Hi, we have an order from an integrator who is fitting out a sand yard for one customer, a planetary science lab. They need a six-wheeled planetary rover prototype, so that the lab can try its driving and navigation software before the flight vehicle exists. We'd build two a year. It has to drive, turn on the spot, go straight sideways, and walk its wheels forward when they dig in. Track (1,200 mm) and wheelbase (1,360 mm) are fixed. So is the mass: 114 kg, which presses on the sand as the 300 kg flight rover will on Mars.

It carries a 10 kg instrument out ahead of the body, does at least 120 m/h, climbs 20° and holds there with the power off. All wheels should stay on the ground where neighbours stand 250 mm apart in height, and 250 mm rocks should pass under the body. It runs on 24 V, 160 W on average, for 6 hours. The main camera must look all round from at least 1.4 m up, and someone will grab it there, so allow for a 100 N pull. The yard's tracking system wants four markers near the corners, on 5 mm pins at least 800 mm up. With its wheels straight it must pass a gate 1.55 m wide and 1.8 m high; a crane lifts it in. Dry sand gets everywhere, and must stay out of drives and electronics. A button on the vehicle and a radio stop must both cut the drives, but leave the computers running.

We're a small machine shop. There is no money for moulds or patterns, and one fitter builds the whole thing. Aim for €90,000 each, parts and labour. The integrator will swap drives and boxes on site with hand tools, so don't make him cut cables.

**Design reasoning**

**What each wheel carries**

The parts add up to about 127 kg with wire, an estimate until it is weighed. With the instrument that is 137 kg, so a wheel bears 137 × 9.81 / 6 = 224 N on average. On a 20° slope it must push 77 N, or 11 N m at its 146 mm radius. Sand that resists with a fifth of the weight adds 6 N m. If a wheel hooks on a rock, its drive's 70 N m peak gives 70 / 0.146 = 479 N, which sizes the legs.

**Keeping six wheels on the ground**

Springs lose. To keep the load within a quarter over ±125 mm, each may stiffen by only 56 N in 125 mm, or 0.45 N/mm, and would then sag 224 / 0.45 = 500 mm. A rocker with a second bogie on it would work, but needs a differential across the body.

I use three free bogies: one on each side for the front and middle wheels, and one across the rear. The body stands on three pivots, so it never rocks. A side bogie swings ±40°, which lets its wheels differ by 640 × sin 40° = 411 mm. The rear one swings ±25°, or 507 mm over the track.

**Turning, crabbing and walking**

Turning on the spot takes 47° at the front wheels and 50° at the rear; sideways travel takes 90° at all six. Steering only the corners would drag the middle pair in sideways travel, so every wheel steers ±90°. Its axis meets the ground in the middle of the tread, which keeps the torque low.

For walking, each leg swings about a knee on the bogie. A side bogie's knees swing 52° apart but only 38° together, which leaves 25 mm between the wheels. At 52° the wheel stands 224 mm from the knee, which bears 50 N m, or 100 N m if its partner is off the ground. The hooked wheel is worse: 479 N at 391 mm is 187 N m, and the weight brings it to about 200 N m.

**One drive, used eighteen times**

Between wheel disc and leg there are 130 mm, so the wheel's drive must be short. A strain wave set driven by a flat 45 mm gear motor fits, with its crossed roller bearing round the cup rather than ahead of it. Motor, encoder and brake end 108 mm from the output face.

Wheels and steering share a 100:1 set, 40 N m rated and 70 N m peak. At 250 rpm the motor gives 15°/s, or 138 m/h. Knees take a 160:1 set, 87 and 229 N m, in the same bearing housing. Eight M6 screws hold the knee's cup by friction up to 8 × 10.6 kN × 0.15 × 15 mm = 191 N m. Two hardened 4 mm pins take the rest.

The bearing is rated at 9.8 kN. Its worst place is a knee in sideways travel: the hooked wheel pulls 391 mm below it, and the weight acts 84 mm outboard. Together that is 206 N m, or 2 × 206 / 0.078 = 5.3 kN on its 78 mm pitch circle, and about 5.7 kN with the wheel's thrust and weight.

Wheel brakes hold 1.1 N m × 100 = 110 N m and knee brakes about 250 N m. Steering has none.

**Legs, beams and pivots**

The leg passes over the wheel with 10 mm to spare and down outside it with 9 mm, so the hub's screws are reached from outside. Its top is 14 mm thick and 76 mm wide. The hooked wheel twists it with 148 N m, which gives 34 MPa.

Legs, brackets and beams are milled from 6061-T6, as castings would need patterns. That asks for pockets with generous corners that open to one side; the beams are machined from three sides or more. Each side beam is 640 × 100 × 60 mm and hollow, with drives and wiring inside.

Each pivot is a 25 mm steel shaft in two ball bearings 55.5 mm apart, with a pin in a slot as its stop. It is finished on the bench as a cartridge.

**Wheels**

The wheel is a turned tread 112 mm wide and 280 mm across, welded to a spun disc, with 16 laser-cut grousers. A flexible metal wheel would add springs to make and tune. The tread is crowned by 7 mm, and the grousers stand highest over their middle 36 mm, so the wheel turns on its middle when it steers on hard ground.

**A body without tooling**

A moulded shell is out at two a year. The three pivot blocks stand on a 5 mm base plate and are tied at the top by a welded T of 60 × 40 mm tube. That carries the loads. Round it goes a cage of 20 mm slotted profile with flat 1.5 mm sheets, which need sawing and laser cutting but no bending. Nuts slide along the slots, so the integrator can add brackets.

Two rails run forward under the plate and carry the instrument. The front screw of each sees about 49 N × 510 / 175 = 143 N. Complicated small pieces under light load, such as the posts' caps and the camera clamp, are sintered in PA12.

**Seeing and being seen**

A 45 × 2 mm tube carries a bought pan and tilt unit with a stereo camera at 1,570 mm. A 100 N pull at the top bends the tube with 88 N m above its spigot: 32 MPa. The spigot's 8 mm sole is the weakest section: 96 N m gives it at most 96,000 / (42 × 8² / 6) = 214 MPa, and it yields at 276 MPa. Two fixed cameras look down ahead of the wheels. Four posts carry the marker pins, whose tips end at 938 mm.

**Power, stop and cables**

A 24 V, 50 Ah lithium iron phosphate battery holds 1,200 Wh against the 960 Wh asked for. With the servo drives in the body, eight motor and brake leads would cross each bogie pivot. I put a three-axis drive for each leg inside the bogie's beam, so one six-core cable crosses in a free loop.

The stop button and the radio receiver open two relays in series for each bogie. Motors lose power and brakes drop, while the computers stay on. Only a reset button starts it again.

Motor leads keep their plugs. Holes pass the plug, and split glands and slit grommets close round the cable afterwards, so a drive comes off with its lead whole.

**Building it single-handed**

The fitter builds gear units and pivots on the bench, then each bogie from knee to wheel, feeding every lead through before its cover closes. Base plate, pivots, electronics, backbone, cage and walls follow. Peelable silicone closes the seams round the pivot blocks. The bogies then bolt on with six M6 each, and mast, battery and hatch come last. The hatch opens the body for service.

**Check against the brief**

- Track and wheelbase: met, 1,200 and 1,360 mm.
- Mass 114 kg: missed, by about 13 kg, or 23 kg if the instrument counts in what presses on the sand; the buyer has still to say. Milled beams and stock profile cost that weight. All milled parts, frame and sheets must share in losing it, and their strength be worked out again.
- Instrument 10 kg: met. A rail's front screw sees 143 N, and the slot's lips over its nut yield at about 840 N.
- 120 m/h: met, 138 m/h.
- 20° slope: torque met, 17 N m against 40 straight ahead, or against 30 in all other travel; grip in sand to be tested. Holding without power: met by the brakes, 110 N m a wheel against 11.
- Wheels 250 mm apart in height: met. Where the rear wheels lean one way and the other four the opposite way, a rear stop at ±20° would end the travel at 1,200 × sin 10° = 208 mm; ±25° allows 1,200 × sin 12.5° = 260 mm. A side bogie leans 23° over 250 mm, and the rear wheels can pitch the body 14° against it (250 mm in 1,040). Together that is 37°, too much for a stop at ±30° but within its ±40°. The side bogies rock alongside the walls, so their gap stays the same. The free cable loops are 417 mm long at the side pivots and 390 mm at the rear, and their ends stand at most 214 and 242 mm apart; whether they rub at the stops is to be tested.
- 250 mm rocks: met with the legs upright, 302 mm under the rails.
- Turning, sideways travel, walking: ranges met; walking in sand to be tested. A knee that carries its partner's load is above its rated torque, so only for short spells.
- 24 V and 6 hours: met at 160 W; the real average is to be tested.
- Camera height: met. Pan is ±170°, and any lens wider than 20° covers the rest.
- 100 N pull: met. At the camera's top, 56 mm above the tilt axis, the pull makes 5.6 N m, where the tilt gear bears 3 N m. At its end, 45 mm from the pan axis, it makes 4.5 N m, where the pan gear bears 4 N m. So the unit has slip clutches, which give way at 2 N m in tilt and 3 N m in pan. Its encoders sit on the camera's side of them, and still know where it looks.
- Markers: met, 938 mm.
- Gate: met, 1,386 mm wide and about 1,585 mm high.
- Crane: met with upright slings. Each of four eyes is rated at 140 kg. To hang upright, the slings need a spreader frame above the mast.
- Sand: to be tested. The drives and beams have seals and gaskets. The body has seams of up to 1 mm round the pivot blocks, which peelable silicone fills. Six spare 4 mm holes in the front wall would open into it too, so the wall has none. Hatch, decks and walls lie bare on the frame, so sealing tape must go under them. The two vents have filters of open-cell foam, whose pores must be matched to the yard's sand.
- Stops: met by the circuit, to be tested.
- Swapping drives with hand tools: met. The screws of the two middle knees face the body's walls, so for these the rover is jacked up and the bogie swung to its stop, which brings them below the body. Four stands and a set of straps must be supplied with the rover. At the stop the middle wheel reaches 539 mm below the pivot, and the rails lie 89 mm below it, so the stands are 460 mm high and go under the rails. The rover must rest on them before a bogie is swung or any drive comes off, and the bogie and its legs be strapped before the drive is loosened, or they drop. The boxes under the hatch unplug, and are held by two screws each.
- One fitter: the order of work allows it, if a hoist holds each bogie while its six screws go in.
- €90,000: not costed. Shared drive parts, stock profile, flat sheets and no tooling serve it.

Weak spots: if both rear wheels hooked at peak torque in reverse, the outer pivot bearing would see 9.4 kN against a static rating of about 6.5 kN. In sideways travel the leading side bogie's bearing would see 8.8 kN in the same way. Turning on the spot is worst: both rear wheels then twist their bogie the same way, with 2 × 479 N × 633 mm = 606 N m, which with the weight makes 11.2 kN. So the servo drives are set to limit wheel torque to 30 N m in all travel but straight ahead, which brings the rear one to 5.5 kN at most and still covers the slope's 17 N m. Legs and knees are sized for the full peak. No encoder sits on the gear outputs, so wind-up goes unseen. The side bogies pass the walls at 30 mm, where a hand can be caught. Guards must keep hands out of that gap; their shape has to be worked out. The grousers pass the legs at 10 mm and can draw fingers in, so they need guards too.

The model that follows has neither these guards nor the lighter parts yet, and no stands, straps, spreader frame or sealing tape. Next:

1. Guard the gap between side bogies and walls, and the grousers at the legs; this holds up release.
2. Settle the weight, which alters milled parts; this holds it up too.
3. Cost the result.

design.py (build123d, millimetres) builds the pieces and their assembly, and ends with product, the parts list, where each made piece names the folder of its shop programs. Its other words: bodies: what moves as one, the first standing still; joins: how the copies of a body hold; joints: a tree, each at 0 in the pose drawn; stops: copies that meet at the end of a range; couples: gears, screws, belts and cables; rolls: how it runs on the floor; order: each copy with the way it comes from, and how far; show: about six seconds of the product at work; along: threaded on before the wire is fixed; yearly: how many are made in a year; spec: the ratings, loads, sizes and flows of such a product; drives: what moves each axis; tools: tool points with their payload; harnesses: wires and cables with their ends, holds and runs, cut to length; tolerances: datums, sizes and fits that matter, by piece. Part 1 of 5:

FILE: design.py
"""Six-wheeled planetary rover prototype: three passive bogies, and six legs that walk, steer and drive."""

import math
from typing import NamedTuple

from build123d import *


# ---------------------------------------------------------------- Axes
TRACK = 1200
FRONT_Y, MIDDLE_Y, REAR_Y = -640, 0, 720
AXLE_Z, STEER_Z, KNEE_Z = 146, 316, 391  # wheel axle, steering output face, knee and bogie axes
KNEE_INSET, KNEE_LEAD = 70, 50  # the knee's output face lies inboard of the steering axis, and toward the bogie pivot
BEAM_X, REAR_BEAM_Y = 425, 475  # the beams' faces toward the body
PIVOT_Y = (FRONT_Y + MIDDLE_Y) / 2
KNEE_SPAN = PIVOT_Y - FRONT_Y - KNEE_LEAD
SIDE_SWING, REAR_SWING, KNEE_SWING, STEER_SWING, PAN_SWING, TILT_SWING = 40, 25, 45, 90, 170, 60  # each way
KNEE_BIAS = 7  # a side bogie's knees swing so much more than KNEE_SWING apart, and so much less together, which keeps their wheels 25 apart

# ---------------------------------------------------------------- Fits and fasteners
# Cap screws are class 10.9, button screws A2-70; all screws and the ring nuts are set in medium thread lock
FIT, REGISTER, LEAD_IN = 0.04, 0.01, 0.5  # least play of a spigot, and of one that centres a gear; chamfer at seats and spigots
CLAMP_GAP = 0.5  # a flange that clamps a bearing's ring stops so far short of its mate
PITCH = {3: 0.5, 4: 0.7, 5: 0.8, 6: 1, 8: 1.25, 16: 1.5}  # ISO 261; 16 is the gland thread, EN 60423
CLEAR = {3: 3.4, 4: 4.5, 5: 5.5, 6: 6.6, 8: 9}  # ISO 273, medium
SINK = {4: 7.5, 5: 9.5}  # counterbores for cap screws
CAP_HEAD = {3: (5.5, 2.5), 4: (7, 3), 5: (8.5, 4), 6: (10, 5), 8: (13, 6)}  # ISO 4762: head, key
BUTTON_HEAD = {3: (5.7, 1.65, 2), 4: (7.6, 2.2, 2.5), 5: (9.5, 2.75, 3)}  # ISO 7380: head, height, key
SUNK_HEAD_D = 8.96  # ISO 10642, M4
WASHER = (4.3, 9, 0.8)  # ISO 7089, M4
DOWEL_D, DOWEL_L, DOWEL_PLAY = 6, 12, 2  # ISO 2338; the second of each pair stands in a slot
GLAND_D, GLAND_SPANNER, GLAND_H, GLAND_THREAD, GLAND_THROAT, BUS_GLAND_BORE = 16, 18, 21, 7, 10, 7.6
MOTOR_CABLE_D, MOTOR_LEAD_D, BRAKE_CABLE_D, THIN_CABLE_D = 5.8, 7, 2.8, 4  # a motor's lead bare, and in its spiral wrap
WRAP_GAP = 8  # the wrap ends so far outside a gland, which closes on the bare jacket
MOTOR_PLUG_WAY, BRAKE_PLUG_WAY = 14, 8  # holes that pass a finished lead's plug
SOCKET = {  # mouth and depth
    "push-pull 12": (9, 10), "Micro-Fit 2x6": (19.4, 7.4, 6), "Micro-Fit 2x5": (16.4, 7.4, 6), "Micro-Fit 2x3": (10.4, 7.4, 6), "Micro-Fit 2x1": (7.4, 4.4, 6),
    "JST PH 2": (6.2, 4.9, 4.5), "JST SH 4": (5.4, 3.2, 2.5), "USB-A": (12.5, 5.1, 12), "USB-C": (8.4, 2.6, 6.5), "RJ45": (11.9, 7, 13), "SMA": (6.5, 4)}


# ---------------------------------------------------------------- Gear units of the 18 leg axes: z runs from the output face to the motor
# Teeth, cups, wave generators, roller bearings and seal lips are packed with strain wave grease
class GearSet(NamedTuple):
    """A strain wave cup set, and where it lies in its unit."""
    spline_d: float
    spline_w: float
    spline_pcd: float
    spline_screws: int
    spline_screw: int
    spline_start: float
    tooth_d: float
    cup_room: float
    boss_d: float
    boss_h: float
    boss_bore: float
    boss_pcd: float
    boss_screw: int
    retainer_t: float
    cam_hub_d: float
    cam_hub_h: float
    shaft_d: float
    key_w: float  # DIN 6885
    key_h: float
    cup_z: float
    spline_z: float
    motor_z: float


SET_20 = GearSet(  # wheels and steering
    spline_d=70, spline_w=7.5, spline_pcd=62, spline_screws=12, spline_screw=3, spline_start=15, tooth_d=50.8, cup_room=52,
    boss_d=32, boss_h=4.3, boss_bore=16, boss_pcd=24, boss_screw=5, retainer_t=2,
    cam_hub_d=20.9, cam_hub_h=12.2, shaft_d=9, key_w=3, key_h=1.3, cup_z=11, spline_z=32.3, motor_z=47)
SET_25 = GearSet(  # knees, which bear 2.7 times a wheel's torque
    spline_d=85, spline_w=10, spline_pcd=75, spline_screws=16, spline_screw=4, spline_start=0, tooth_d=63.5, cup_room=65,
    boss_d=40, boss_h=4.5, boss_bore=20, boss_pcd=30, boss_screw=6, retainer_t=4,
    cam_hub_d=25.1, cam_hub_h=15.2, shaft_d=11, key_w=4, key_h=1.7, cup_z=13, spline_z=34.8, motor_z=52.5)
PILOT_D, PILOT_H = 30, 3
OUTPUT_PCD, OUTPUT_HOLES = 66, 16
HUB_D, HUB_THREAD, CUP_SCREWS = 75, 70, 8  # seal track, M70 x 1
CUP_PIN_D, CUP_PIN_L, CUP_PIN_IN, CUP_PIN_PCD = 4, 10, 6, 34  # two ISO 8734 pins share a knee's torque with its cup's screws
SEAL_OD, SEAL_Z, SEAL_W = 85, 2, 5  # lip seal 75 x 85 x 5
ROLLER_ID, ROLLER_OD, ROLLER_W, ROLLER_Z = 70, 86, 8, 10  # crossed roller bearing 70 x 86 x 8
ROLLER_TOP, ROLLER_SHOULDER_D = ROLLER_Z + ROLLER_W, 81
NUT_OD, NUT_TOP, NUT_PIN_D = 80, 23.5, 2.5
CASE_D, FLANGE_D, FLANGE_Z, SPLIT_Z, BAND_Z, BAND_D, BACK_Z = 92, 104, 19, 28, 32, 90, 59
FLANGE_PCD, FLANGE_SCREWS = 97, 12
BACK_SPIGOT_D, BACK_SPIGOT_H, BACK_PCD, BACK_SCREWS, BACK_START = 74, 2, 82, 6, 30
WEB_Z = 26  # underside of the gear housing's floor
KNEE_PLATE_Z, KNEE_HEAD_Z, KNEE_BACK_Z, KNEE_SPIGOT_D = 51, 57, 65, 66  # the knee's motor plate: shoulder, screw seats, back face, spigot
KNEE_PCD, KNEE_PAIRS, KNEE_SINK = 80, 4, 10  # pairs of M5 hold it to the beam, sunk under the cap
MOTOR_D, MOTOR_L, GEARHEAD_L, MOTOR_BOSS_D, MOTOR_BOSS_H, MOTOR_PCD, MOTOR_SCREWS, MOTOR_WALL = 45, 37, 22, 22, 2, 34, 3, 4
ENCODER_D, ENCODER_L, BRAKE_D, BRAKE_L, BRAKE_LEAD_Z = 42, 10, 37, 14, 113
END_SCREW, END_SCREW_DEPTH, END_WASHER_D, END_WASHER_T = 3, 9, 15, 1.5  # DIN 332 thread in the motor's shaft
LEAD_RISE, OUTLET_R, OUTLET_W, TAIL_LEAD_R = 28, 26, 10, 12  # where the motors' leads come out: radially, or from the tail
BRACKET_GLAND_R, BRACKET_GLAND_DEPTH, OUTLET_TURN = 19, 24, 60  # a steering motor's plate is set two holes round, either way, so that its outlet faces the gland
LEAD_BAY_R, LEAD_BAY_D, LEAD_BAY_H = 30, 25, 13  # a bay in the ring's bore gives that lead room to bend as the motor goes in
CORD, GROOVE_W, GROOVE_DEPTH = 1.5, 2, 1.15  # O-rings
RING_H, LID_T, PLUG_L = 32, 7, 6  # the steering ring above the black band, its lid, the covers' spigot
CAP_D, CAP_H, CAP_FLANGE_T, CAP_SCREWS, CAP_START = 66, 15, 3, 12, 15
CAP_BORE, CAP_ROOF = 58, 2.5
NECK_D, NECK_BORE, NECK_FOOT_T, NECK_FLANGE_T = 54, 48, 6, 8
NECK_WALL_Z, NECK_WALL_T = 110, 4

# ---------------------------------------------------------------- Wheel and leg
WHEEL_D, RIM_D, WHEEL_W, TREAD_T = 280, 266, 112, 3
DISC_T, DISC_FLAT_D, DISC_FACE = 3, 86, 65  # the drive's output face lies DISC_FACE inboard of the steering axis
DISC_RISE = 14
GROUSERS, GROUSER_T, GROUSER_L, GROUSER_FLAT, GROUSER_END_H = 16, 3, 104, 36, 2
LEG_DROP = STEER_Z - AXLE_Z
LEG_TOP_T, LEG_TOP_D, LEG_W, LEG_IN, LEG_FLOOR, LEG_SHOULDER, LEG_OUT = 14, 100, 76, 65, 75, 80, 93  # the last four: outboard of the steering axis
LEG_RIB, LEG_INNER_R, LEG_OUTER_R = 7, 8.5, 16
BOSS_D, BOSS_BORE, BOSS_PCD = 100, 54, 80
BOSS_ANGLES = [a + b for a in (60, 180, 300) for b in (-9, 9)]  # three pairs of screws, from the top
LEG_TIES, TIE_HOLE_D, TIE_SPAN, LEG_CABLE_X, LEG_CABLE_D = (-28, -85), 4, 14, 83.5, 16
TEAR_D, TEAR_T, KNEE_ANGLES = 90, 14, [360 * k / OUTPUT_HOLES for k in range(-6, 7)]  # the knee bracket's flange and its screws

# ---------------------------------------------------------------- Bogies: x along the beam, y up, z away from the body
BEAM_H, BEAM_T, BEAM_WALL, BEAM_FLOOR, BEAM_CORNER, POCKET_R = 100, 60, 7, 10, 8, 9
KNEE_RECESS_D, NOSE_WEB = 94, 55  # the channel ends NOSE_WEB short of a knee axis
KNEE_SEAT = TRACK / 2 - KNEE_INSET - KNEE_BACK_Z - BEAM_X
LEAD_WAY, LEAD_WAY_DEPTH = 14, 41  # from a knee's seat into the channel
FLUTE_W, FLUTE_PITCH, FLUTE_DEPTH, FLUTE_START = 24, 31, 2.5, 58  # long shallow pockets on the body's side
COVER_T, COVER_LAP = 2, 5
GASKET_T, GASKET_SQUEEZE = 1, 0.2
LEDGE_Z = BEAM_T - COVER_T - GASKET_T + GASKET_SQUEEZE
NOSE_PLATE_L, NOSE_SCREW_X, NOSE_SCREW_PITCH = 100, 38, 21
SIDE_COVER_SCREWS, REAR_COVER_SCREWS, ARM_COVER_SCREWS = (-175, -85, 0, 85, 175), range(-388, 389, 97), (95, 165)
REAR_END_WALL, REAR_WINDOW_H, REAR_BOLT_Y, REAR_BOLT_Z = 20, 44, 34, (18, 46)
ARM_L = REAR_Y - KNEE_LEAD - REAR_BEAM_Y
WHEEL_GLAND, STEER_GLAND, GLAND_Z, BRAKE_HOLE, BRAKE_HOLE_Z = 80, 110, 42, 66, 20  # along the beam from the knee, and across it
BUSH_RIM, BUSH_RIM_T = 1, 1.5  # slit grommets round the leads
RUBBER_GRIP, BUSH_SQUEEZE = 0.4, 1  # their bore is so much under the cable, their body so much over the hole: 15 to 21 % of squeeze
BOX_L, BOX_H, BOX_SLOPE_L, BOX_SLOPE_H, BOX_WALL, BOX_ROOF, BOX_ROOM, BOX_SCREW_X = 290, 60, 38, 26, 3, 5, 176, 98
BOX_W = BEAM_T - COVER_T
DRIVE_X, DRIVE_L, DRIVE_W, DRIVE_H, DRIVE_EAR = 62, 52, 48, 42, (16, 28)  # three-axis servo drive
BUS_X, CABLE_HOLE_D = 60, 20
BOGIE_BOARD, BOGIE_BOARD_HOLES, BOGIE_SOCKET_X, BOARD_T, STANDOFF_H = (88, 44), (78, 30), 26, 1.6, 6
RISER_FROM, RISER_H, RISER_WALL, RISER_SCREWS = 56, 38, 3, (135, 175)
GUARD_L, GUARD_W, GUARD_T = 180, 84, 4
GUARD_RELIEF = 60  # the gland plate's inboard front corner is cut back so far, to pass the body's corner as the bogie rocks

# ---------------------------------------------------------------- Bogie pivots, in the beams' frame
BLOCK_W, BLOCK_TOP, BLOCK_L, BLOCK_GAP = 100, 52, 75, 15
PIVOT_D, COLLAR_D, PIVOT_SINK = 25, 31, 3  # both bearings lie PIVOT_SINK inside the block
FREE_OD, FREE_W, FIXED_OD, FIXED_W = 47, 12, 52, 15  # a 6005 floats in the through bore, a 6205 is clamped on its shoulder
PIVOT_FLANGE_D, PIVOT_FLANGE_T, PIVOT_PCD, PIVOT_SCREWS = 100, 14, 56, 6
LOCKNUT_D, LOCKNUT_H, PIVOT_TAIL = 38, 7, 11  # KM5, M25 x 1.5
TAB_RING_D, TAB_OD, TAB_T, TAB_W, TAB_ROOT_R, TAB_SLOT_W = 32, 42, 1.25, 5, 10.5, 6  # tab washer MB5, and its slot in the shaft
MAGNET_D, MAGNET_H, HOLDER_D, HOLDER_H, HOLDER_STEM_D, HOLDER_STEM_L = 6, 3, 12, 8, 8, 5
STOP_R, STOP_PIN_D, STOP_PIN_L, STOP_SLOT_W, STOP_SLOT_DEPTH = 36, 16, 24, 17, 10
BLOCK_BOLTS, BLOCK_BOLT_Z, BLOCK_DOWEL_X, TIE_BOLTS = (66, 22), -69, 16, (32, 22)
SENSOR_CUP_D, SENSOR_CUP_H, SENSOR_CUP_BORE, SENSOR_CUP_SCREWS = 78, 19, 46, 4  # four M4 of 3 kN each, against a thrust of 1 kN
SENSOR_EARS, SENSOR_D, SENSOR_H, SENSOR_PILOT_H = 66, 30, 14, 2
BACKBONE = (60, 40, 3)

# ---------------------------------------------------------------- Body
BODY_W, BODY_L, BODY_Z, BODY_TOP, SKIN, BASE_T = 760, 860, 342, 620, 1.5, 5
CELL, SLOT_W, SLOT_LIP, SLOT_DEPTH, SLOT_INNER, CORE_D = 20, 5, 1.8, 6.3, 11.5, 4.2  # 20 mm profile series, slot 5
FLOOR_Z, FRAME_TOP = BODY_Z + BASE_T, BODY_TOP - SKIN
FRAME_X, FRAME_Y, FRAME_Z = BODY_W / 2 - SKIN - CELL / 2, BODY_L / 2 - SKIN - CELL / 2, FRAME_TOP - CELL / 2  # middles of the profiles
UPRIGHT_L = FRAME_TOP - CELL - FLOOR_Z
RAIL_X, RAIL_FRONT, RAIL_REAR = 320, -740, 360
RAIL_SCREWS, REAR_RAIL_SCREWS, SILL_SCREWS = (-395, -220, 60, 330), (-250, 250), (-270, 270)
SIDE_SILL_SCREWS, REAR_SILL_SCREWS, SIDE_LOW_SCREWS = (-240, 50, 340), (-290, -110, 110, 290), (-220, -30, 200)
MID_SCREW_Z, LOW_SCREW_Z = 487, FLOOR_Z + CELL / 2
FRONT_TOP_SCREWS, FRONT_LOW_SCREWS, MAST_SCREWS = (-348, -204, -38, 38, 204, 348), (-210, -38, 38, 210), (391, 451, 511, 571)
SIDE_TOP_SCREWS, REAR_TOP_SCREWS = (-398, -146, -63, 180, 398), (-204, 204)
NOTCH = (136, 22)
HATCH_FRONT, HATCH_REAR, SEAM, HATCH_SCREWS, HATCH_RAIL_SCREWS = -250, 355, 1, (-50, 155), (-300, 0, 300)
HATCH_LIP, HATCH_RIB, HATCH_RIB_L = (14, 120), (20, 20, 1.5), 700
PILLAR_D, PILLAR_X, PILLAR_Y, PILLAR_THREAD = 16, 245, (-280, 392), 17  # four lifting points round the centre of mass
EYE_OD, EYE_ID, EYE_COLLAR_D, EYE_COLLAR_H, EYE_THREAD = 36, 20, 20, 6, 13  # DIN 580 M8
POST_Y, POST_L = (-330, 385), 268
POST_SOCKET, POST_SOCKET_H, POST_HEAD_D, POST_HEAD_H, POST_PIN_D, POST_PIN_L, POST_PIN_OUT = 27, 26, 42, 20, 5, 40, 30
HANDLE_X, HANDLE_SPAN, HANDLE_OUT = 110, 132, 28  # the handles stand on the rear deck, out of the bogies' sweep
HANDLE_RAILS = (HATCH_REAR + CELL / 2, FRAME_Y)  # the slots that carry them
HANDLE_Y, HANDLE_PLATE, HANDLE_SPACER_D = sum(HANDLE_RAILS) / 2, (40, 72, 5), 16
CHARGE_SOCKET, STOP_BUTTON, ISOLATOR, SWITCH_HOLE = (25, 572), (85, 572), (180, 572), 22.3  # y and z on the right wall; IEC 60947-5-1 hole
CHARGE_COLLAR, DUST_CAP_H, CHARGE_MOUTH = (28, 6), 12, (16, 12)
GAUGE, GAUGE_BEZEL, GAUGE_WINDOW = (-42, 548), (96, 24, 4), (92, 22.2)  # the battery gauge beside them; IEC 61554 case and cut-out
GAUGE_DEPTH, GAUGE_CATCH = 40, (10, 1.2, 8)
VENT, VENT_SIZE, VENT_RIM, VENT_T = (300, 495), (200, 46), 6, 3
FILTER_T = 5
REAR_GLAND, RESET_BUTTON, AERIALS = (-170, 575), (100, 575), ((200, 575), (290, 575))  # x and z on the rear wall
FLOOR_GLAND, WALL_TIE = (340, -383), (-404, 353)  # a side bogie's cable: x and y in the floor, y and z on the wall
GROMMETS, GROMMET_HOLE, GROMMET_SPAN = ((125, -356), (125, -287)), 28, 10
BATTERY, BATTERY_AT, TRAY_RIM, CLAMP_BAR, ROD_OFF = (168, 260, 210), (-180, 20), 16, (25, 8), 112
POWER_BOARD, POWER_BOARD_HOLES, POWER_BOARD_AT = (210, 160), (100, 150), (190, 85)
POWER_SOCKETS = {  # pin 1 of each, on the board
    "J1": (-88, 72), "J2": (76, 64), "J3": (-91, -56), "J4": (-66, -56), "J5": (-41, -56), "J6": (79, 14), "J7": (56, 14), "J8": (-12, -56),
    "J9": (72, -31), "J10": (18, -58), "J11": (38, -58), "J12": (55, -58), "J13": (72, -58), "J14": (16, 72), "J15": (40, 14), "J16": (66, -5)}
MEGA_FIT_PEGS = ((-5.2, -6), (10.9, -6))  # from the charge socket's pin 1
CAN_PORTS = (3, 2, 1, 4)  # as they lie in the computer's plug: right, rear and left bogie, mast
COMPUTER, COMPUTER_AT = (180, 120, 55), (160, -140)
ROUTER, ROUTER_AT = (100, 80, 30), (130, 260)
RECEIVER, RECEIVER_AT = (60, 80, 30), (265, 260)
INERTIAL, INERTIAL_AT = (40, 40, 22), (10, -140)
FUSE_BOX, FUSE_BOX_AT = (50, 26, 14), (-130, 240)
PORTS = {  # the boxes' sockets: kind, x, and the side along y
    "Navigation computer": {"power": ("Micro-Fit 2x6", 25, 1), "network": ("RJ45", -75, 1), "inertial": ("USB-A", -78, -1),
                            "left camera": ("USB-A", -48, -1), "right camera": ("USB-A", -22, -1), "stereo": ("USB-A", 10, -1)},
    "Radio router": {"power": ("Micro-Fit 2x1", 35, -1), "network": ("RJ45", -35, -1), "aerial": ("SMA", 35, 1)},
    "Radio stop receiver": {"power": ("Micro-Fit 2x5", -10, -1), "aerial": ("SMA", 10, 1)},
    "Inertial unit": {"inertial": ("USB-C", -8, -1)}}
TIE_BASE, TIE_BASE_H = 19, 5
BOOT = {6: (26, 19, 16, 4), 5: (20, 13, 10, 2.5)}  # terminal boots by stud: diameter, height, the stud's height, grip on it
BOOT_WALL, BOOT_TAIL, BOOT_TAIL_H = 2, 30, 13
EAR, EAR_T = 8, 3  # the bought boxes' mounting ears

# ---------------------------------------------------------------- Mast
MAST_X, MAST_D, MAST_WALL, MAST_TOP = 100, 45, 2, 1395
FOOT_FLOOR, FOOT_ROWS = 8, ((0, 108, 65), (6, 96, 63), (16, 76, 59), (30, 61, 55), (48, 54, 54))  # height, width, depth
TONGUE, SPIGOT_D, SPIGOT_BORE, SPIGOT_L = (42, 15, 220), 40.7, 32, 70
MAST_LOCK_Z, KEY_HOLE_D = (24, 64), 4.1  # two screws hold the tube on its spigot; one each clocks camera arm and collar
COLLAR_OD, COLLAR_H, COLLAR_FLANGE_D, COLLAR_FLANGE_T, HEAD_PCD = 54, 40, 90, 8, 76
PAN_D, PAN_H, TURRET_W, TILT_RISE, TILT_DISC_D, TILT_PCD = 64, 44, 52, 80, 30, 18
PAN_LEAD_Z, PAN_LEAD_SPAN, TURRET_SOCKET_Z = 30, 10, 28
CRADLE_T, CRADLE_W, CRADLE_DEPTH, CRADLE_RISE, CRADLE_DROP = 4, 70, 36, 27, 15
STEREO, STEREO_SCREW_X = (90, 25, 25), 18
CLAMP_Z, CLAMP_H, CLAMP_OD, CLAMP_EAR_X, CLAMP_EAR_T, CLAMP_SLIT = 822, 52, 57, 31, 9, 1
BAR, BAR_REACH, BAR_RISE, BAR_DIP, BAR_SCREW_X = (160, 25, 8), 60, 36, 12, 12
CAMERA_BASE, CAMERA_W, CAMERA_L, CAMERA_SCREW_X, LENS_D, LENS_L, HOOD_D, HOOD_L = 130, 29, 36, 8, 32, 32, 44, 16
DUCT, DUCT_Z, DUCT_L, DUCT_R, DUCT_ANGLE, DUCT_CLIPS, DUCT_CLIP_H = (16, 25, 1), 812, 315, 39, 48, (895, 1000), 10
STALK_D, STALK_L, STALK_RISE, STALK_Z, STALK_FOOT = 8, 62, 22, 985, (16, 20, 1.5)  # a marker stalk on the duct points ahead and up

UP, DOWN = (Align.CENTER, Align.CENTER, Align.MIN), (Align.CENTER, Align.CENTER, Align.MAX)


# ================================================================ Features that many pieces share
def broken(corners):
    """The outline through corners (r, z); a third number chamfers that corner."""
    points = []
    for before, corner, after in zip(corners[-1:] + corners, corners, corners[1:] + corners[:1]):
        if len(corner) == 2:
            points.append(corner)
            continue
        for other in (before, after):
            share = corner[2] / math.dist(corner[:2], other[:2])
            points.append((corner[0] + (other[0] - corner[0]) * share, corner[1] + (other[1] - corner[1]) * share))
    return points


def half_section(corners):
    """The sketch that a round piece is revolved from."""
    with BuildSketch(Plane.XZ) as section:
        with BuildLine():
            Polyline(*broken(corners), close=True)
        make_face()
    return section.sketch


def band(inner_d, outer_d, z, width):
    """The half section of a plain ring or groove."""
    return [(inner_d / 2, z), (outer_d / 2, z), (outer_d / 2, z + width), (inner_d / 2, z + width)]


def drilled(d, depth):
    """A hole down from each current location."""
    Cylinder(d / 2, depth, align=DOWN, mode=Mode.SUBTRACT)


def tapped(size, depth):
    """A blind thread, with two pitches of core hole under it."""
    drilled(size, depth)
    drilled(size - PITCH[size], depth + 2 * PITCH[size])


def seat(d, depth):
    """A bore with a lead-in."""
    drilled(d, depth)
    Cone(d / 2, d / 2 + LEAD_IN, LEAD_IN, align=DOWN, mode=Mode.SUBTRACT)


def dowel_slot(place):
    """The sketch of a dowel's hole, drawn out along x."""
    with BuildSketch(Plane(place)) as slot:
        SlotCenterToCenter(DOWEL_PLAY, DOWEL_D)
    return slot.sketch


def socket(kind):
    """The mouth of a bought unit's socket, at each current location."""
    if len(SOCKET[kind]) == 2:
        drilled(*SOCKET[kind])
    else:
        Box(*SOCKET[kind], align=DOWN, mode=Mode.SUBTRACT)


def facing(point, normal):
    """A location on a face, its z pointing out of the metal."""
    return Plane(point, z_dir=normal).location


def circle(pcd, angles, z=0.0):
    """Places on a bolt circle."""
    return [Pos(pcd / 2 * math.cos(math.radians(a)), pcd / 2 * math.sin(math.radians(a)), z) for a in angles]


def evenly(count, start=0.0):
    return [start + 360 * k / count for k in range(count)]


def corners_of(size):
    return [(i * size[0] / 2, j * size[1] / 2) for i in (-1, 1) for j in (-1, 1)]


# ================================================================ Gear unit
BACK_ANGLES, LID_ANGLES, CAP_ANGLES = evenly(BACK_SCREWS, BACK_START), evenly(BACK_SCREWS), evenly(CAP_SCREWS, CAP_START)
KNEE_BACK_ANGLES = [a + k * 180 / SET_25.spline_screws for a in evenly(KNEE_PAIRS, 45) for k in (-1, 1)]
CUP_PINS = circle(CUP_PIN_PCD, evenly(2, 180 / CUP_SCREWS), SET_25.cup_z)
HUB_RELIEF = (HUB_THREAD - 1.6, HUB_THREAD, ROLLER_TOP - 0.5, GROOVE_W)


def spline_holes(gear, z=0.0):
    return circle(gear.spline_pcd, evenly(gear.spline_screws, gear.spline_start), z)


def hub_section(gear):
    room, bore = gear.cup_room / 2, gear.boss_bore / 2
    return [(0, -PILOT_H), ((PILOT_D - FIT) / 2, -PILOT_H, LEAD_IN), ((PILOT_D - FIT) / 2, 0), (HUB_D / 2, 0, LEAD_IN), (HUB_D / 2, ROLLER_Z, LEAD_IN),
            (ROLLER_ID / 2, ROLLER_Z), (ROLLER_ID / 2, NUT_TOP, LEAD_IN), (room, NUT_TOP, LEAD_IN), (room, gear.cup_z), (bore, gear.cup_z, LEAD_IN),
            (bore, gear.cup_z - 5), (0, gear.cup_z - 5)]


def output_hub(gear):
    with BuildPart() as hub:
        revolve(half_section(hub_section(gear)), Axis.Z)
        revolve(half_section(band(*HUB_RELIEF)), Axis.Z, mode=Mode.SUBTRACT)
        revolve(half_section(band(gear.boss_d, gear.cup_room - 2, gear.cup_z - 1, 1)), Axis.Z, mode=Mode.SUBTRACT)  # the cup's diaphragm flexes here
        with Locations(*[Rot(180, 0, 0) * p for p in circle(OUTPUT_PCD, evenly(OUTPUT_HOLES))]):
            tapped(4, 7.5)
        with Locations(*circle(gear.boss_pcd, evenly(CUP_SCREWS), gear.cup_z)):
            tapped(gear.boss_screw, 9)
    return hub.part


def make_output_hub():
    return output_hub(SET_20)


def make_knee_hub():
    with BuildPart() as hub:
        add(output_hub(SET_25))
        with Locations(*CUP_PINS):
            drilled(CUP_PIN_D, CUP_PIN_IN + 1.5)
    return hub.part


RING_NUT_SECTION = [
    (HUB_THREAD / 2, ROLLER_TOP), (HUB_D / 2, ROLLER_TOP), (HUB_D / 2, ROLLER_TOP + 1), (NUT_OD / 2, ROLLER_TOP + 1), (NUT_OD / 2, NUT_TOP), (HUB_THREAD / 2, NUT_TOP)]


def make_ring_nut():
    with BuildPart() as nut:
        revolve(half_section(RING_NUT_SECTION), Axis.Z)
        with PolarLocations((HUB_THREAD + NUT_OD) / 4, 4), Locations((0, 0, NUT_TOP)):
            drilled(NUT_PIN_D, 2.5)  # for a pin spanner
    return nut.part


def retainer_section(gear):
    pilot, rim, seat_z = (gear.boss_bore - REGISTER) / 2, gear.boss_d / 2, gear.cup_z + gear.boss_h
    return [(5, gear.cup_z - PILOT_H), (pilot, gear.cup_z - PILOT_H, LEAD_IN), (pilot, seat_z), (rim, seat_z, LEAD_IN), (rim, seat_z + gear.retainer_t), (5, seat_z + gear.retainer_t)]


def cup_retainer(gear):
    with BuildPart() as retainer:
        revolve(half_section(retainer_section(gear)), Axis.Z)
        with PolarLocations(gear.boss_pcd / 2, CUP_SCREWS):
            Hole(CLEAR[gear.boss_screw] / 2)
    return retainer.part


def make_cup_retainer():
    return cup_retainer(SET_20)


def make_knee_cup_retainer():
    return cup_retainer(SET_25)


BEARING_HOUSING_SECTION = [  # its screws clamp the bearing's split ring
    (SEAL_OD / 2, SEAL_Z, LEAD_IN), (CASE_D / 2, SEAL_Z, LEAD_IN), (CASE_D / 2, FLANGE_Z), (FLANGE_D / 2, FLANGE_Z, LEAD_IN), (FLANGE_D / 2, SPLIT_Z - CLAMP_GAP, LEAD_IN),
    (ROLLER_OD / 2, SPLIT_Z - CLAMP_GAP, 1), (ROLLER_OD / 2, ROLLER_Z), (ROLLER_SHOULDER_D / 2, ROLLER_Z), (ROLLER_SHOULDER_D / 2, SEAL_Z + SEAL_W), (SEAL_OD / 2, SEAL_Z + SEAL_W)]


def make_bearing_housing():
    with BuildPart() as housing:
        revolve(half_section(BEARING_HOUSING_SECTION), Axis.Z)
        with PolarLocations(FLANGE_PCD / 2, FLANGE_SCREWS):
            Hole(3 / 2)
    return housing.part


GEAR_HOUSING_NOSE = [
    (ROLLER_SHOULDER_D / 2, WEB_Z), (ROLLER_SHOULDER_D / 2, ROLLER_TOP), ((ROLLER_OD - REGISTER) / 2, ROLLER_TOP, LEAD_IN), ((ROLLER_OD - REGISTER) / 2, SPLIT_Z),
    (FLANGE_D / 2, SPLIT_Z, LEAD_IN), (FLANGE_D / 2, BAND_Z, LEAD_IN), (BAND_D / 2, BAND_Z)]


def spline_seat(gear):
    return [(gear.spline_d / 2, gear.spline_z), (gear.cup_room / 2 + 0.5, gear.spline_z), (gear.cup_room / 2 + 0.5, WEB_Z)]


GEAR_HOUSING_SECTION = [  # its back face is set in flange sealant
    *GEAR_HOUSING_NOSE, (BAND_D / 2, BACK_Z, LEAD_IN), ((BACK_SPIGOT_D - FIT) / 2, BACK_Z), ((BACK_SPIGOT_D - FIT) / 2, BACK_Z + BACK_SPIGOT_H, LEAD_IN),
    (SET_20.spline_d / 2, BACK_Z + BACK_SPIGOT_H, LEAD_IN), *spline_seat(SET_20)]
KNEE_GEAR_HOUSING_SECTION = [*GEAR_HOUSING_NOSE, (BAND_D / 2, KNEE_PLATE_Z - CLAMP_GAP, LEAD_IN), (SET_25.spline_d / 2, KNEE_PLATE_Z - CLAMP_GAP, 1), *spline_seat(SET_25)]
GEAR_HOUSING_GROOVE = (ROLLER_OD - 2 * GROOVE_DEPTH, ROLLER_OD, ROLLER_TOP + 4, GROOVE_W)


def turned_gear_housing(section, gear):
    revolve(half_section(section), Axis.Z)
    revolve(half_section(band(*GEAR_HOUSING_GROOVE)), Axis.Z, mode=Mode.SUBTRACT)
    with PolarLocations(FLANGE_PCD / 2, FLANGE_SCREWS):
        Hole(CLEAR[3] / 2)
    with Locations(*spline_holes(gear)):
        Hole(gear.spline_screw / 2)


def make_gear_housing():
    with BuildPart() as housing:
        turned_gear_housing(GEAR_HOUSING_SECTION, SET_20)
        with Locations(*circle(BACK_PCD, BACK_ANGLES, BACK_Z)):
            tapped(4, 8)
    return housing.part


def make_knee_gear_housing():
    with BuildPart() as housing:
        turned_gear_housing(KNEE_GEAR_HOUSING_SECTION, SET_25)
    return housing.part


def plate_foot(gear):
    """Where a motor plate stands on the circular spline."""
    spline_top = gear.spline_z + gear.spline_w
    return [(gear.cup_room / 2 + 1, gear.motor_z - MOTOR_WALL), (gear.cup_room / 2 + 1, spline_top), ((gear.spline_d - REGISTER) / 2, spline_top, LEAD_IN)]


MOTOR_PLATE_SECTION = [
    (MOTOR_BOSS_D / 2, SET_20.motor_z - MOTOR_WALL), *plate_foot(SET_20), ((SET_20.spline_d - REGISTER) / 2, SET_20.motor_z, LEAD_IN), (MOTOR_BOSS_D / 2, SET_20.motor_z, LEAD_IN)]
KNEE_MOTOR_PLATE_SECTION = [  # it takes the knee's torque to the beam, where it is set in flange sealant
    (MOTOR_BOSS_D / 2, SET_25.motor_z - MOTOR_BOSS_H), (SET_25.cam_hub_d / 2 + 1, SET_25.motor_z - MOTOR_BOSS_H), (SET_25.cam_hub_d / 2 + 1, SET_25.motor_z - MOTOR_WALL),
    *plate_foot(SET_25), ((SET_25.spline_d - REGISTER) / 2, KNEE_PLATE_Z), (CASE_D / 2, KNEE_PLATE_Z, LEAD_IN), (CASE_D / 2, KNEE_BACK_Z, LEAD_IN),
    ((KNEE_SPIGOT_D - FIT) / 2, KNEE_BACK_Z), ((KNEE_SPIGOT_D - FIT) / 2, KNEE_BACK_Z + PILOT_H, LEAD_IN), (NECK_BORE / 2, KNEE_BACK_Z + PILOT_H, LEAD_IN),
    (NECK_BORE / 2, SET_25.motor_z), (MOTOR_BOSS_D / 2, SET_25.motor_z, LEAD_IN)]
KNEE_MOTOR_PLATE_GROOVE = (SET_25.spline_d - 2 * GROOVE_DEPTH, SET_25.spline_d, KNEE_PLATE_Z - 4, GROOVE_W)


def make_motor_plate():
    with BuildPart() as plate:
        revolve(half_section(MOTOR_PLATE_SECTION), Axis.Z)
        with Locations(*spline_holes(SET_20), *circle(MOTOR_PCD, evenly(MOTOR_SCREWS))):
            Hole(CLEAR[3] / 2)
    return plate.part


def make_knee_motor_plate():
    with BuildPart() as plate:
        revolve(half_section(KNEE_MOTOR_PLATE_SECTION), Axis.Z)
        revolve(half_section(band(*KNEE_MOTOR_PLATE_GROOVE)), Axis.Z, mode=Mode.SUBTRACT)
        with PolarLocations(MOTOR_PCD / 2, MOTOR_SCREWS):
            Hole(CLEAR[3] / 2)
        with Locations(*spline_holes(SET_25, KNEE_BACK_Z)):
            Hole(CLEAR[4] / 2)
            drilled(SINK[4], KNEE_BACK_Z - KNEE_HEAD_Z)
        with Locations(*circle(KNEE_PCD, KNEE_BACK_ANGLES, KNEE_BACK_Z)):
            tapped(5, 11)
    return plate.part


LID_Z, CAP_Z = BACK_Z + RING_H, KNEE_BACK_Z + KNEE_SEAT
STEERING_LID_SECTION = [
    (0, LID_Z + LID_T - 3), (CAP_D / 2, LID_Z + LID_T - 3), (CAP_D / 2, LID_Z - PLUG_L), ((BACK_SPIGOT_D - FIT) / 2, LID_Z - PLUG_L, LEAD_IN),
    ((BACK_SPIGOT_D - FIT) / 2, LID_Z), (BAND_D / 2, LID_Z), (BAND_D / 2, LID_Z + LID_T, LEAD_IN), (0, LID_Z + LID_T)]
STEERING_LID_GROOVE = (BACK_SPIGOT_D - 2 * GROOVE_DEPTH, BACK_SPIGOT_D, LID_Z - 4, GROOVE_W)


def make_steering_lid():
    with BuildPart() as lid:
        revolve(half_section(STEERING_LID_SECTION), Axis.Z)
        revolve(half_section(band(*STEERING_LID_GROOVE)), Axis.Z, mode=Mode.SUBTRACT)
        with Locations(*circle(BACK_PCD, BACK_ANGLES + LID_ANGLES, LID_Z + LID_T)):
            drilled(CLEAR[4], LID_T)
    return lid.part


KNEE_CAP_SECTION = [
    (0, CAP_Z + CAP_H - CAP_ROOF), (CAP_BORE / 2, CAP_Z + CAP_H - CAP_ROOF), (CAP_BORE / 2, CAP_Z - PLUG_L), ((KNEE_SPIGOT_D - FIT) / 2, CAP_Z - PLUG_L, LEAD_IN),
    ((KNEE_SPIGOT_D - FIT) / 2, CAP_Z), (BAND_D / 2, CAP_Z), (BAND_D / 2, CAP_Z + CAP_FLANGE_T, LEAD_IN), (CAP_D / 2, CAP_Z + CAP_FLANGE_T),
    (CAP_D / 2, CAP_Z + CAP_H, 1), (0, CAP_Z + CAP_H)]
KNEE_CAP_GROOVE = (KNEE_SPIGOT_D - 2 * GROOVE_DEPTH, KNEE_SPIGOT_D, CAP_Z - 4, GROOVE_W)


def make_knee_cap():
    with BuildPart() as cap:
        revolve(half_section(KNEE_CAP_SECTION), Axis.Z)
        revolve(half_section(band(*KNEE_CAP_GROOVE)), Axis.Z, mode=Mode.SUBTRACT)
        with Locations(*circle(BACK_PCD, CAP_ANGLES, CAP_Z + CAP_FLANGE_T)):
            drilled(CLEAR[3], CAP_FLANGE_T)
        with Locations(facing((CAP_D / 2, 0, BRAKE_LEAD_Z), (1, 0, 0))):
            drilled(BRAKE_PLUG_WAY, 6)
    return cap.part


NECK_END = DISC_FACE + LEG_IN
DRIVE_NECK_SECTION = [
    (0, NECK_WALL_Z), (NECK_BORE / 2, NECK_WALL_Z), (NECK_BORE / 2, BACK_Z + 2.5, LEAD_IN), (BACK_SPIGOT_D / 2, BACK_Z + 2.5), (BACK_SPIGOT_D / 2, BACK_Z, LEAD_IN),
    (BAND_D / 2, BACK_Z, LEAD_IN), (BAND_D / 2, NECK_END - NECK_FLANGE_T), (BOSS_D / 2, NECK_END - NECK_FLANGE_T, LEAD_IN), (BOSS_D / 2, NECK_END),
    ((BOSS_BORE - FIT) / 2, NECK_END), ((BOSS_BORE - FIT) / 2, NECK_END + PILOT_H, LEAD_IN), (NECK_BORE / 2, NECK_END + PILOT_H, LEAD_IN),
    (NECK_BORE / 2, NECK_WALL_Z + NECK_WALL_T), (0, NECK_WALL_Z + NECK_WALL_T)]
DRIVE_NECK_WAIST = (NECK_D, BAND_D, BACK_Z + NECK_FOOT_T, NECK_END - NECK_FLANGE_T - BACK_Z - NECK_FOOT_T)


def make_drive_neck():
    with BuildPart() as neck:
        revolve(half_section(DRIVE_NECK_SECTION), Axis.Z)
        revolve(half_section(band(*DRIVE_NECK_WAIST)), Axis.Z, mode=Mode.SUBTRACT)
        with Locations(*circle(BACK_PCD, BACK_ANGLES, BACK_Z + NECK_FOOT_T)):
            drilled(CLEAR[4], NECK_FOOT_T)
        with Locations(*circle(BACK_PCD, BACK_ANGLES, NECK_END)):
            drilled(8, NECK_FLANGE_T)  # the way in for the foot's screws and their driver
        with Locations(*circle(BOSS_PCD, BOSS_ANGLES, NECK_END)):
            drilled(5, NECK_FLANGE_T)
        with Locations((-TAIL_LEAD_R, 0, NECK_WALL_Z + NECK_WALL_T)):
            drilled(MOTOR_PLUG_WAY, NECK_WALL_T)
    return neck.part


def make_roller_outer_ring():
    pitch, mid = (ROLLER_ID + ROLLER_OD) / 4, ROLLER_Z + ROLLER_W / 2
    with BuildPart() as ring:
        revolve(half_section([(pitch + 0.25, ROLLER_Z), (ROLLER_OD / 2, ROLLER_Z, LEAD_IN), (ROLLER_OD / 2, ROLLER_TOP, LEAD_IN), (pitch + 0.25, ROLLER_TOP),
                              (pitch + 0.25, mid + 2), (pitch + 2.25, mid), (pitch + 0.25, mid - 2)]), Axis.Z)
    return ring.part


def make_roller_inner_ring():
    pitch, mid = (ROLLER_ID + ROLLER_OD) / 4, ROLLER_Z + ROLLER_W / 2
    with BuildPart() as ring:  # the row of rollers is drawn as one ridge
        revolve(half_section([(ROLLER_ID / 2, ROLLER_Z, LEAD_IN), (pitch - 0.25, ROLLER_Z), (pitch - 0.25, mid - 2.48), (pitch + 2.23, mid), (pitch - 0.25, mid + 2.48),
                              (pitch - 0.25, ROLLER_TOP), (ROLLER_ID / 2, ROLLER_TOP, LEAD_IN)]), Axis.Z)
    return ring.part


def make_lip_seal():
    top = SEAL_Z + SEAL_W
    with BuildPart() as seal:
        revolve(half_section([(HUB_D / 2 + 1, SEAL_Z), (SEAL_OD / 2, SEAL_Z), (SEAL_OD / 2, top, LEAD_IN), (SEAL_OD / 2 - 1.8, top), (SEAL_OD / 2 - 1.8, SEAL_Z + 1.5),
                              (HUB_D / 2 + 2, SEAL_Z + 1.5), (HUB_D / 2 + 1, top - 0.5), (HUB_D / 2, top - 0.5), (HUB_D / 2, top - 2)]), Axis.Z)
    return seal.part


def make_circular_spline(gear):
    low, high = gear.spline_z, gear.spline_z + gear.spline_w
    with BuildPart() as ring:  # the fine teeth are drawn as smooth faces
        revolve(half_section([(gear.tooth_d / 2, low), (gear.spline_d / 2, low, 0.7), (gear.spline_d / 2, high, 0.7), (gear.tooth_d / 2, high)]), Axis.Z)
        with Locations(*spline_holes(gear)):
            Hole((gear.spline_screw + 0.5) / 2)
    return ring.part


def make_flexspline(gear):
    r, boss, bore, foot, low, high = gear.tooth_d / 2 - 0.2, gear.boss_d / 2, gear.boss_bore / 2, gear.cup_z, gear.spline_z, gear.spline_z + gear.spline_w
    with BuildPart() as cup:
        revolve(half_section([(bore, foot), (boss, foot), (boss, foot + 0.3), (r - 0.3, foot + 0.3, 2), (r - 0.3, low), (r, low), (r, high), (r - 0.9, high),
                              (r - 0.9, foot + 0.9, 1.7), (boss, foot + 0.9), (boss, foot + gear.boss_h), (bore, foot + gear.boss_h, LEAD_IN)]), Axis.Z)
        with PolarLocations(gear.boss_pcd / 2, CUP_SCREWS):
            Hole(CLEAR[gear.boss_screw] / 2)
        if gear is SET_25:
            with Locations(*CUP_PINS):
                Hole((CUP_PIN_D + FIT) / 2)  # the set is ordered with these, a slip fit on the pins
    return cup.part


def make_wave_generator(gear):
    r, bore, hub, low, top = gear.tooth_d / 2 - 1.25, gear.shaft_d / 2, gear.cam_hub_d / 2, gear.spline_z, gear.spline_z + gear.spline_w - 0.3
    with BuildPart() as cam:  # its ellipse, a few tenths, is drawn round, and its Oldham coupling as part of the hub
        revolve(half_section([(bore, low), (r, low), (r, top), (hub, top), (hub, low + gear.cam_hub_h), (bore, low + gear.cam_hub_h)]), Axis.Z)
        revolve(half_section(band(2 * r - 9, 2 * r - 3.5, top - 3, 3)), Axis.Z, mode=Mode.SUBTRACT)  # ball race
        with Locations((0, bore, low)):
            Box(gear.key_w, 2 * gear.key_h + 0.2, gear.cam_hub_h, align=UP, mode=Mode.SUBTRACT)
    return cam.part


def make_gear_motor(gear, side_lead=True):
    face, tail, boss = gear.motor_z, gear.motor_z + MOTOR_L, (MOTOR_BOSS_D - REGISTER) / 2
    with BuildPart() as motor:  # planetary head and flat motor
        revolve(half_section([(0, face + 10), (6.5, face + 10), (6.5, face - MOTOR_BOSS_H), (boss, face - MOTOR_BOSS_H, 0.3), (boss, face),
                              (MOTOR_D / 2, face, LEAD_IN), (MOTOR_D / 2, tail, 1), (0, tail)]), Axis.Z)
        revolve(half_section(band(MOTOR_D - 2, MOTOR_D, face + GEARHEAD_L - 1, 1)), Axis.Z, mode=Mode.SUBTRACT)
        with Locations(*circle(MOTOR_PCD, evenly(MOTOR_SCREWS), face + 6)):
            drilled(3, 6)
        if side_lead:
            with Locations((-OUTLET_R, 0, face + LEAD_RISE)):  # radial lead outlet, clear of the circular spline's screws
                Box(OUTLET_W, OUTLET_W, OUTLET_W, align=(Align.MIN, Align.CENTER, Align.CENTER))
    return motor.part


def make_motor_shaft(gear):
    tip, shoulder, root = gear.spline_z + 0.3, gear.spline_z + gear.cam_hub_h, gear.motor_z + 9.95
    with BuildPart() as shaft:
        revolve(half_section([(0, tip), (gear.shaft_d / 2, tip, LEAD_IN), (gear.shaft_d / 2, shoulder), (6.48, shoulder), (6.48, root), (0, root)]), Axis.Z)
        with Locations((0, gear.shaft_d / 2, gear.spline_z + 1.5)):
            Box(gear.key_w, 2 * gear.key_h, 10, align=UP)
        with Locations((0, 0, gear.spline_z + END_SCREW_DEPTH)):
            drilled(END_SCREW, END_SCREW_DEPTH)
    return shaft.part


def make_motor_encoder():
    with BuildPart() as encoder:
        Cylinder(ENCODER_D / 2, ENCODER_L, align=UP)
        chamfer(encoder.edges().sort_by(Axis.Z)[-1], 1)
    return encoder.part


def make_motor_brake():
    with BuildPart() as brake:
        revolve(half_section([(0, 0), (BRAKE_D / 2, 0), (BRAKE_D / 2, BRAKE_L, LEAD_IN), (0, BRAKE_L)]), Axis.Z)
        revolve(half_section(band(BRAKE_D - 8, BRAKE_D, 2, 2)), Axis.Z, mode=Mode.SUBTRACT)  # friction disc
    return brake.part


# ================================================================ Wheel: z runs outboard from the drive's output face
CROWN = (WHEEL_D - RIM_D) / 2
CROWN_R = (WHEEL_W ** 2 / 4 + CROWN ** 2) / (2 * CROWN)
TREAD_BORE, TREAD_LAND = RIM_D - 2 * TREAD_T, 8  # the disc is welded into a plain land at the inboard rim


def make_tread():
    half = WHEEL_W / 2
    with BuildPart() as tread:
        with BuildSketch(Plane.XZ):
            with BuildLine():
                ThreePointArc((RIM_D / 2, -half), (WHEEL_D / 2, 0), (RIM_D / 2, half))
                Line((RIM_D / 2, half), (TREAD_BORE / 2, half))
                Line((TREAD_BORE / 2, half), (TREAD_BORE / 2, half - TREAD_LAND))
                ThreePointArc((TREAD_BORE / 2, half - TREAD_LAND), (WHEEL_D / 2 - TREAD_T, 0), (TREAD_BORE / 2, TREAD_LAND - half))
                Polyline((TREAD_BORE / 2, TREAD_LAND - half), (TREAD_BORE / 2, -half), (RIM_D / 2, -half))
            make_face()
        revolve(axis=Axis.Z)
    return tread.part


DISC_MANDREL = [(0, 0), (DISC_FLAT_D / 2, 0), (TREAD_BORE / 2 - 0.6, DISC_RISE)]


def make_wheel_disc():
    _, knuckle, rim = DISC_MANDREL
    slope = math.atan2(rim[1], rim[0] - knuckle[0])
    with BuildPart() as disc:
        revolve(half_section([(PILOT_D / 2, 0), (PILOT_D / 2, -DISC_T), (knuckle[0] + DISC_T * math.tan(slope / 2), -DISC_T),
                              (rim[0] + DISC_T * math.sin(slope), rim[1] - DISC_T * math.cos(slope)), rim, knuckle]), Axis.Z)
        with PolarLocations(OUTPUT_PCD / 2, OUTPUT_HOLES):
            Hole(CLEAR[4] / 2)
    return disc.part

def make_grouser():
    half = GROUSER_L / 2
    foot = WHEEL_D / 2 - CROWN_R + math.sqrt(CROWN_R ** 2 - half ** 2)
    with BuildPart() as grouser:  # x is the wheel's radius
        with BuildSketch():
            with BuildLine():
                ThreePointArc((foot, -half), (WHEEL_D / 2, 0), (foot, half))
                Polyline((foot, half), (foot + GROUSER_END_H, half), (AXLE_Z, GROUSER_FLAT / 2), (AXLE_Z, -GROUSER_FLAT / 2), (foot + GROUSER_END_H, -half), (foot, -half))
            make_face()
        extrude(amount=GROUSER_T, dir=(0, 0, 1))
    return grouser.part


# ================================================================ Leg: the origin lies on the steering axis, x points outboard
def tangent_point(point, centre, radius, side):
    """Where a line from the point touches the circle."""
    turn = math.atan2(point[1] - centre[1], point[0] - centre[0]) + side * math.acos(radius / math.dist(point, centre))
    return centre[0] + radius * math.cos(turn), centre[1] + radius * math.sin(turn)


def make_leg():
    boss_top, bottom = BOSS_D / 2 - LEG_DROP, -LEG_DROP - BOSS_D / 2
    with BuildPart() as leg:
        with BuildSketch(Plane.XZ) as side:  # the bend and the upright, seen from the front
            with BuildLine():
                Polyline((0, 0), (LEG_SHOULDER, 0), (LEG_OUT, boss_top), (LEG_OUT, bottom), (LEG_IN, bottom), (LEG_IN, -LEG_TOP_T), (0, -LEG_TOP_T), close=True)
            make_face()
            fillet(side.vertices().sort_by_distance((LEG_SHOULDER, 0, 0))[0], LEG_OUTER_R)
            fillet(side.vertices().sort_by_distance((LEG_IN, -LEG_TOP_T, 0))[0], LEG_INNER_R)
        extrude(amount=BOSS_D, both=True)
        with BuildSketch(Plane.YZ) as face:  # the upright and its boss, seen from outboard
            Rectangle(LEG_W, LEG_DROP, align=(Align.CENTER, Align.MAX))
            with Locations((0, -LEG_DROP)):
                Circle(BOSS_D / 2)
            fillet(face.vertices().filter_by_position(Axis.Y, 1 - LEG_DROP, boss_top), POCKET_R)
        extrude(amount=LEG_OUT, both=True, mode=Mode.INTERSECT)
        with BuildSketch() as top:
            Circle(LEG_TOP_D / 2)
            Rectangle(LEG_IN - LEG_INNER_R, LEG_W, align=(Align.MIN, Align.CENTER))
            fillet(top.vertices().filter_by_position(Axis.X, LEG_W / 4, LEG_TOP_D / 2 - 1), POCKET_R)
        extrude(amount=-LEG_TOP_T)
        with BuildSketch(Plane.YZ.offset(LEG_FLOOR)) as channel:  # the cable lies between two ribs
            Rectangle(LEG_W - 2 * LEG_RIB, LEG_DROP, align=(Align.CENTER, Align.MAX))
            with Locations((0, -LEG_DROP)):
                Circle(BOSS_D / 2, mode=Mode.SUBTRACT)
            fillet(channel.vertices().group_by(Axis.Y)[0], 4.5)
        extrude(amount=LEG_OUT - LEG_FLOOR, dir=(1, 0, 0), mode=Mode.SUBTRACT)
        with Locations(facing((LEG_IN, 0, -LEG_DROP), (-1, 0, 0)), facing((LEG_OUT, 0, -LEG_DROP), (1, 0, 0))):
            seat(BOSS_BORE, LEG_OUT - LEG_IN)
        with Locations(*[Plane((LEG_OUT, 0, -LEG_DROP), (0, 0, 1), (1, 0, 0)).location * p for p in circle(BOSS_PCD, BOSS_ANGLES)]):
            drilled(CLEAR[5], LEG_OUT - LEG_IN)
            drilled(10, 10)
        seat(PILOT_D, PILOT_H + 1)
        with Locations(*[p * Rot(180, 0, 0) for p in circle(OUTPUT_PCD, evenly(OUTPUT_HOLES // 2), -LEG_TOP_T)]):
            drilled(CLEAR[4], LEG_TOP_T)
            Cone(0, SUNK_HEAD_D / 2, SUNK_HEAD_D / 2, align=DOWN, mode=Mode.SUBTRACT)
        with Locations((LEG_CABLE_X, 0, boss_top + 1)):
            drilled(LEG_CABLE_D, BOSS_D / 2)
        with Locations(*[facing((LEG_FLOOR, k * TIE_SPAN / 2, z), (1, 0, 0)) for k in (-1, 1) for z in LEG_TIES]):
            drilled(TIE_HOLE_D, LEG_FLOOR - LEG_IN)
    return leg.part


BRACKET_GLAND = facing((-BRACKET_GLAND_R, CASE_D / 2, 0), (0, 1, 0))  # for the steering motor's lead
LEAD_BAY = Rot(0, 0, -OUTLET_TURN) * Pos(-LEAD_BAY_R, 0)


def make_knee_bracket():
    """The same above and below its middle, so that one piece serves all six legs."""
    nose = (-CASE_D / 2, RING_H / 2)
    touch = tangent_point(nose, (KNEE_LEAD, 0), TEAR_D / 2, -1)
    with BuildPart() as bracket:
        with BuildSketch() as plan:
            Circle(CASE_D / 2)
            Rectangle(KNEE_INSET, CASE_D, align=(Align.MAX, Align.CENTER))
            with Locations((-KNEE_INSET, 0)):
                Rectangle(TEAR_T, KNEE_LEAD + PILOT_D, align=(Align.MIN, Align.MIN))
            fillet(plan.vertices().sort_by_distance((TEAR_T - KNEE_INSET, CASE_D / 2, 0))[0], 11)
        extrude(amount=RING_H / 2, both=True)
        with BuildSketch(Plane.YZ.offset(-KNEE_INSET)):
            with BuildLine():
                Polyline(touch, nose, (nose[0], -nose[1]), (touch[0], -touch[1]))
                ThreePointArc((touch[0], -touch[1]), (KNEE_LEAD + TEAR_D / 2, 0), touch)
            make_face()
        extrude(amount=TEAR_T, dir=(1, 0, 0))
        with Locations(facing((0, 0, RING_H / 2), (0, 0, 1)), facing((0, 0, -RING_H / 2), (0, 0, -1))):
            seat(BACK_SPIGOT_D, RING_H)
        with Locations(*circle(BACK_PCD, BACK_ANGLES, RING_H / 2)):
            drilled(CLEAR[4], RING_H)
        with Locations(*[Rot(turn, 0, 0) * p for turn in (0, 180) for p in circle(BACK_PCD, LID_ANGLES, RING_H / 2)]):
            tapped(4, 6.2)
        knee = Plane((-KNEE_INSET, KNEE_LEAD, 0), (0, 1, 0), (-1, 0, 0)).location
        with Locations(knee):
            seat(PILOT_D, PILOT_H + 1)
        with Locations(*[knee * p for p in circle(OUTPUT_PCD, KNEE_ANGLES)]):
            drilled(CLEAR[4], TEAR_T)
        with Locations(BRACKET_GLAND):
            drilled(GLAND_D, GLAND_THREAD + 2)
            drilled(GLAND_D - PITCH[GLAND_D], BRACKET_GLAND_DEPTH)
        with Locations(LEAD_BAY):
            Cylinder(LEAD_BAY_D / 2, LEAD_BAY_H, mode=Mode.SUBTRACT)
    return bracket.part


# ================================================================ Bogies
def knee_seat(x, toward):
    """Cuts the seat of a knee unit at x; its lead runs toward +x or -x into the channel."""
    with Locations((x, 0, BEAM_T)):
        drilled(KNEE_RECESS_D, BEAM_T - KNEE_SEAT)
    with Locations((x, 0, KNEE_SEAT), facing((x, 0, 0), (0, 0, -1))):
        seat(KNEE_SPIGOT_D, KNEE_SEAT)
    with Locations(*[Pos(x, 0) * Rot(180, 0, 0) * p for p in circle(KNEE_PCD, KNEE_BACK_ANGLES)]):
        drilled(CLEAR[5], KNEE_SEAT)
        drilled(SINK[5], KNEE_SINK)
    with Locations(*[Pos(x, 0) * Rot(180, 0, 0) * p for p in circle(BACK_PCD, CAP_ANGLES)]):
        tapped(3, 7)
    with Locations((x + toward * KNEE_RECESS_D / 2, 0, BEAM_T)):
        Box(40, LEAD_WAY, LEAD_WAY_DEPTH, align=DOWN, mode=Mode.SUBTRACT)


def pocket(x0, x1, width, radius, z, y=0.0):
    """The sketch of a long pocket."""
    with BuildSketch(Plane.XY.offset(z)) as outline:
        with Locations(((x0 + x1) / 2, y)):
            RectangleRounded(abs(x1 - x0), width, radius)
    return outline.sketch


def channel(x0, x1, cover0, cover1):
    """Hollows a beam from x0 to x1, and lets in its cover."""
    extrude(pocket(x0, x1, BEAM_H - 2 * BEAM_WALL, POCKET_R, BEAM_FLOOR), BEAM_T, mode=Mode.SUBTRACT)
    with Locations(((cover0 + cover1) / 2, 0, BEAM_T)):
        Box(cover1 - cover0, BEAM_H, BEAM_T - LEDGE_Z, align=DOWN, mode=Mode.SUBTRACT)


def flutes(x0, x1):
    for y in (-FLUTE_PITCH, 0, FLUTE_PITCH):
        extrude(pocket(x0, x1, FLUTE_W, POCKET_R, 0, y), FLUTE_DEPTH, mode=Mode.SUBTRACT)


def cover_holes(xs):
    return [(x, k * (BEAM_H - BEAM_WALL) / 2) for x in xs for k in (-1, 1)]


def on_top(x, z):
    """A location on a beam's top face."""
    return Plane((x, BEAM_H / 2, z), (1, 0, 0), (0, 1, 0)).location
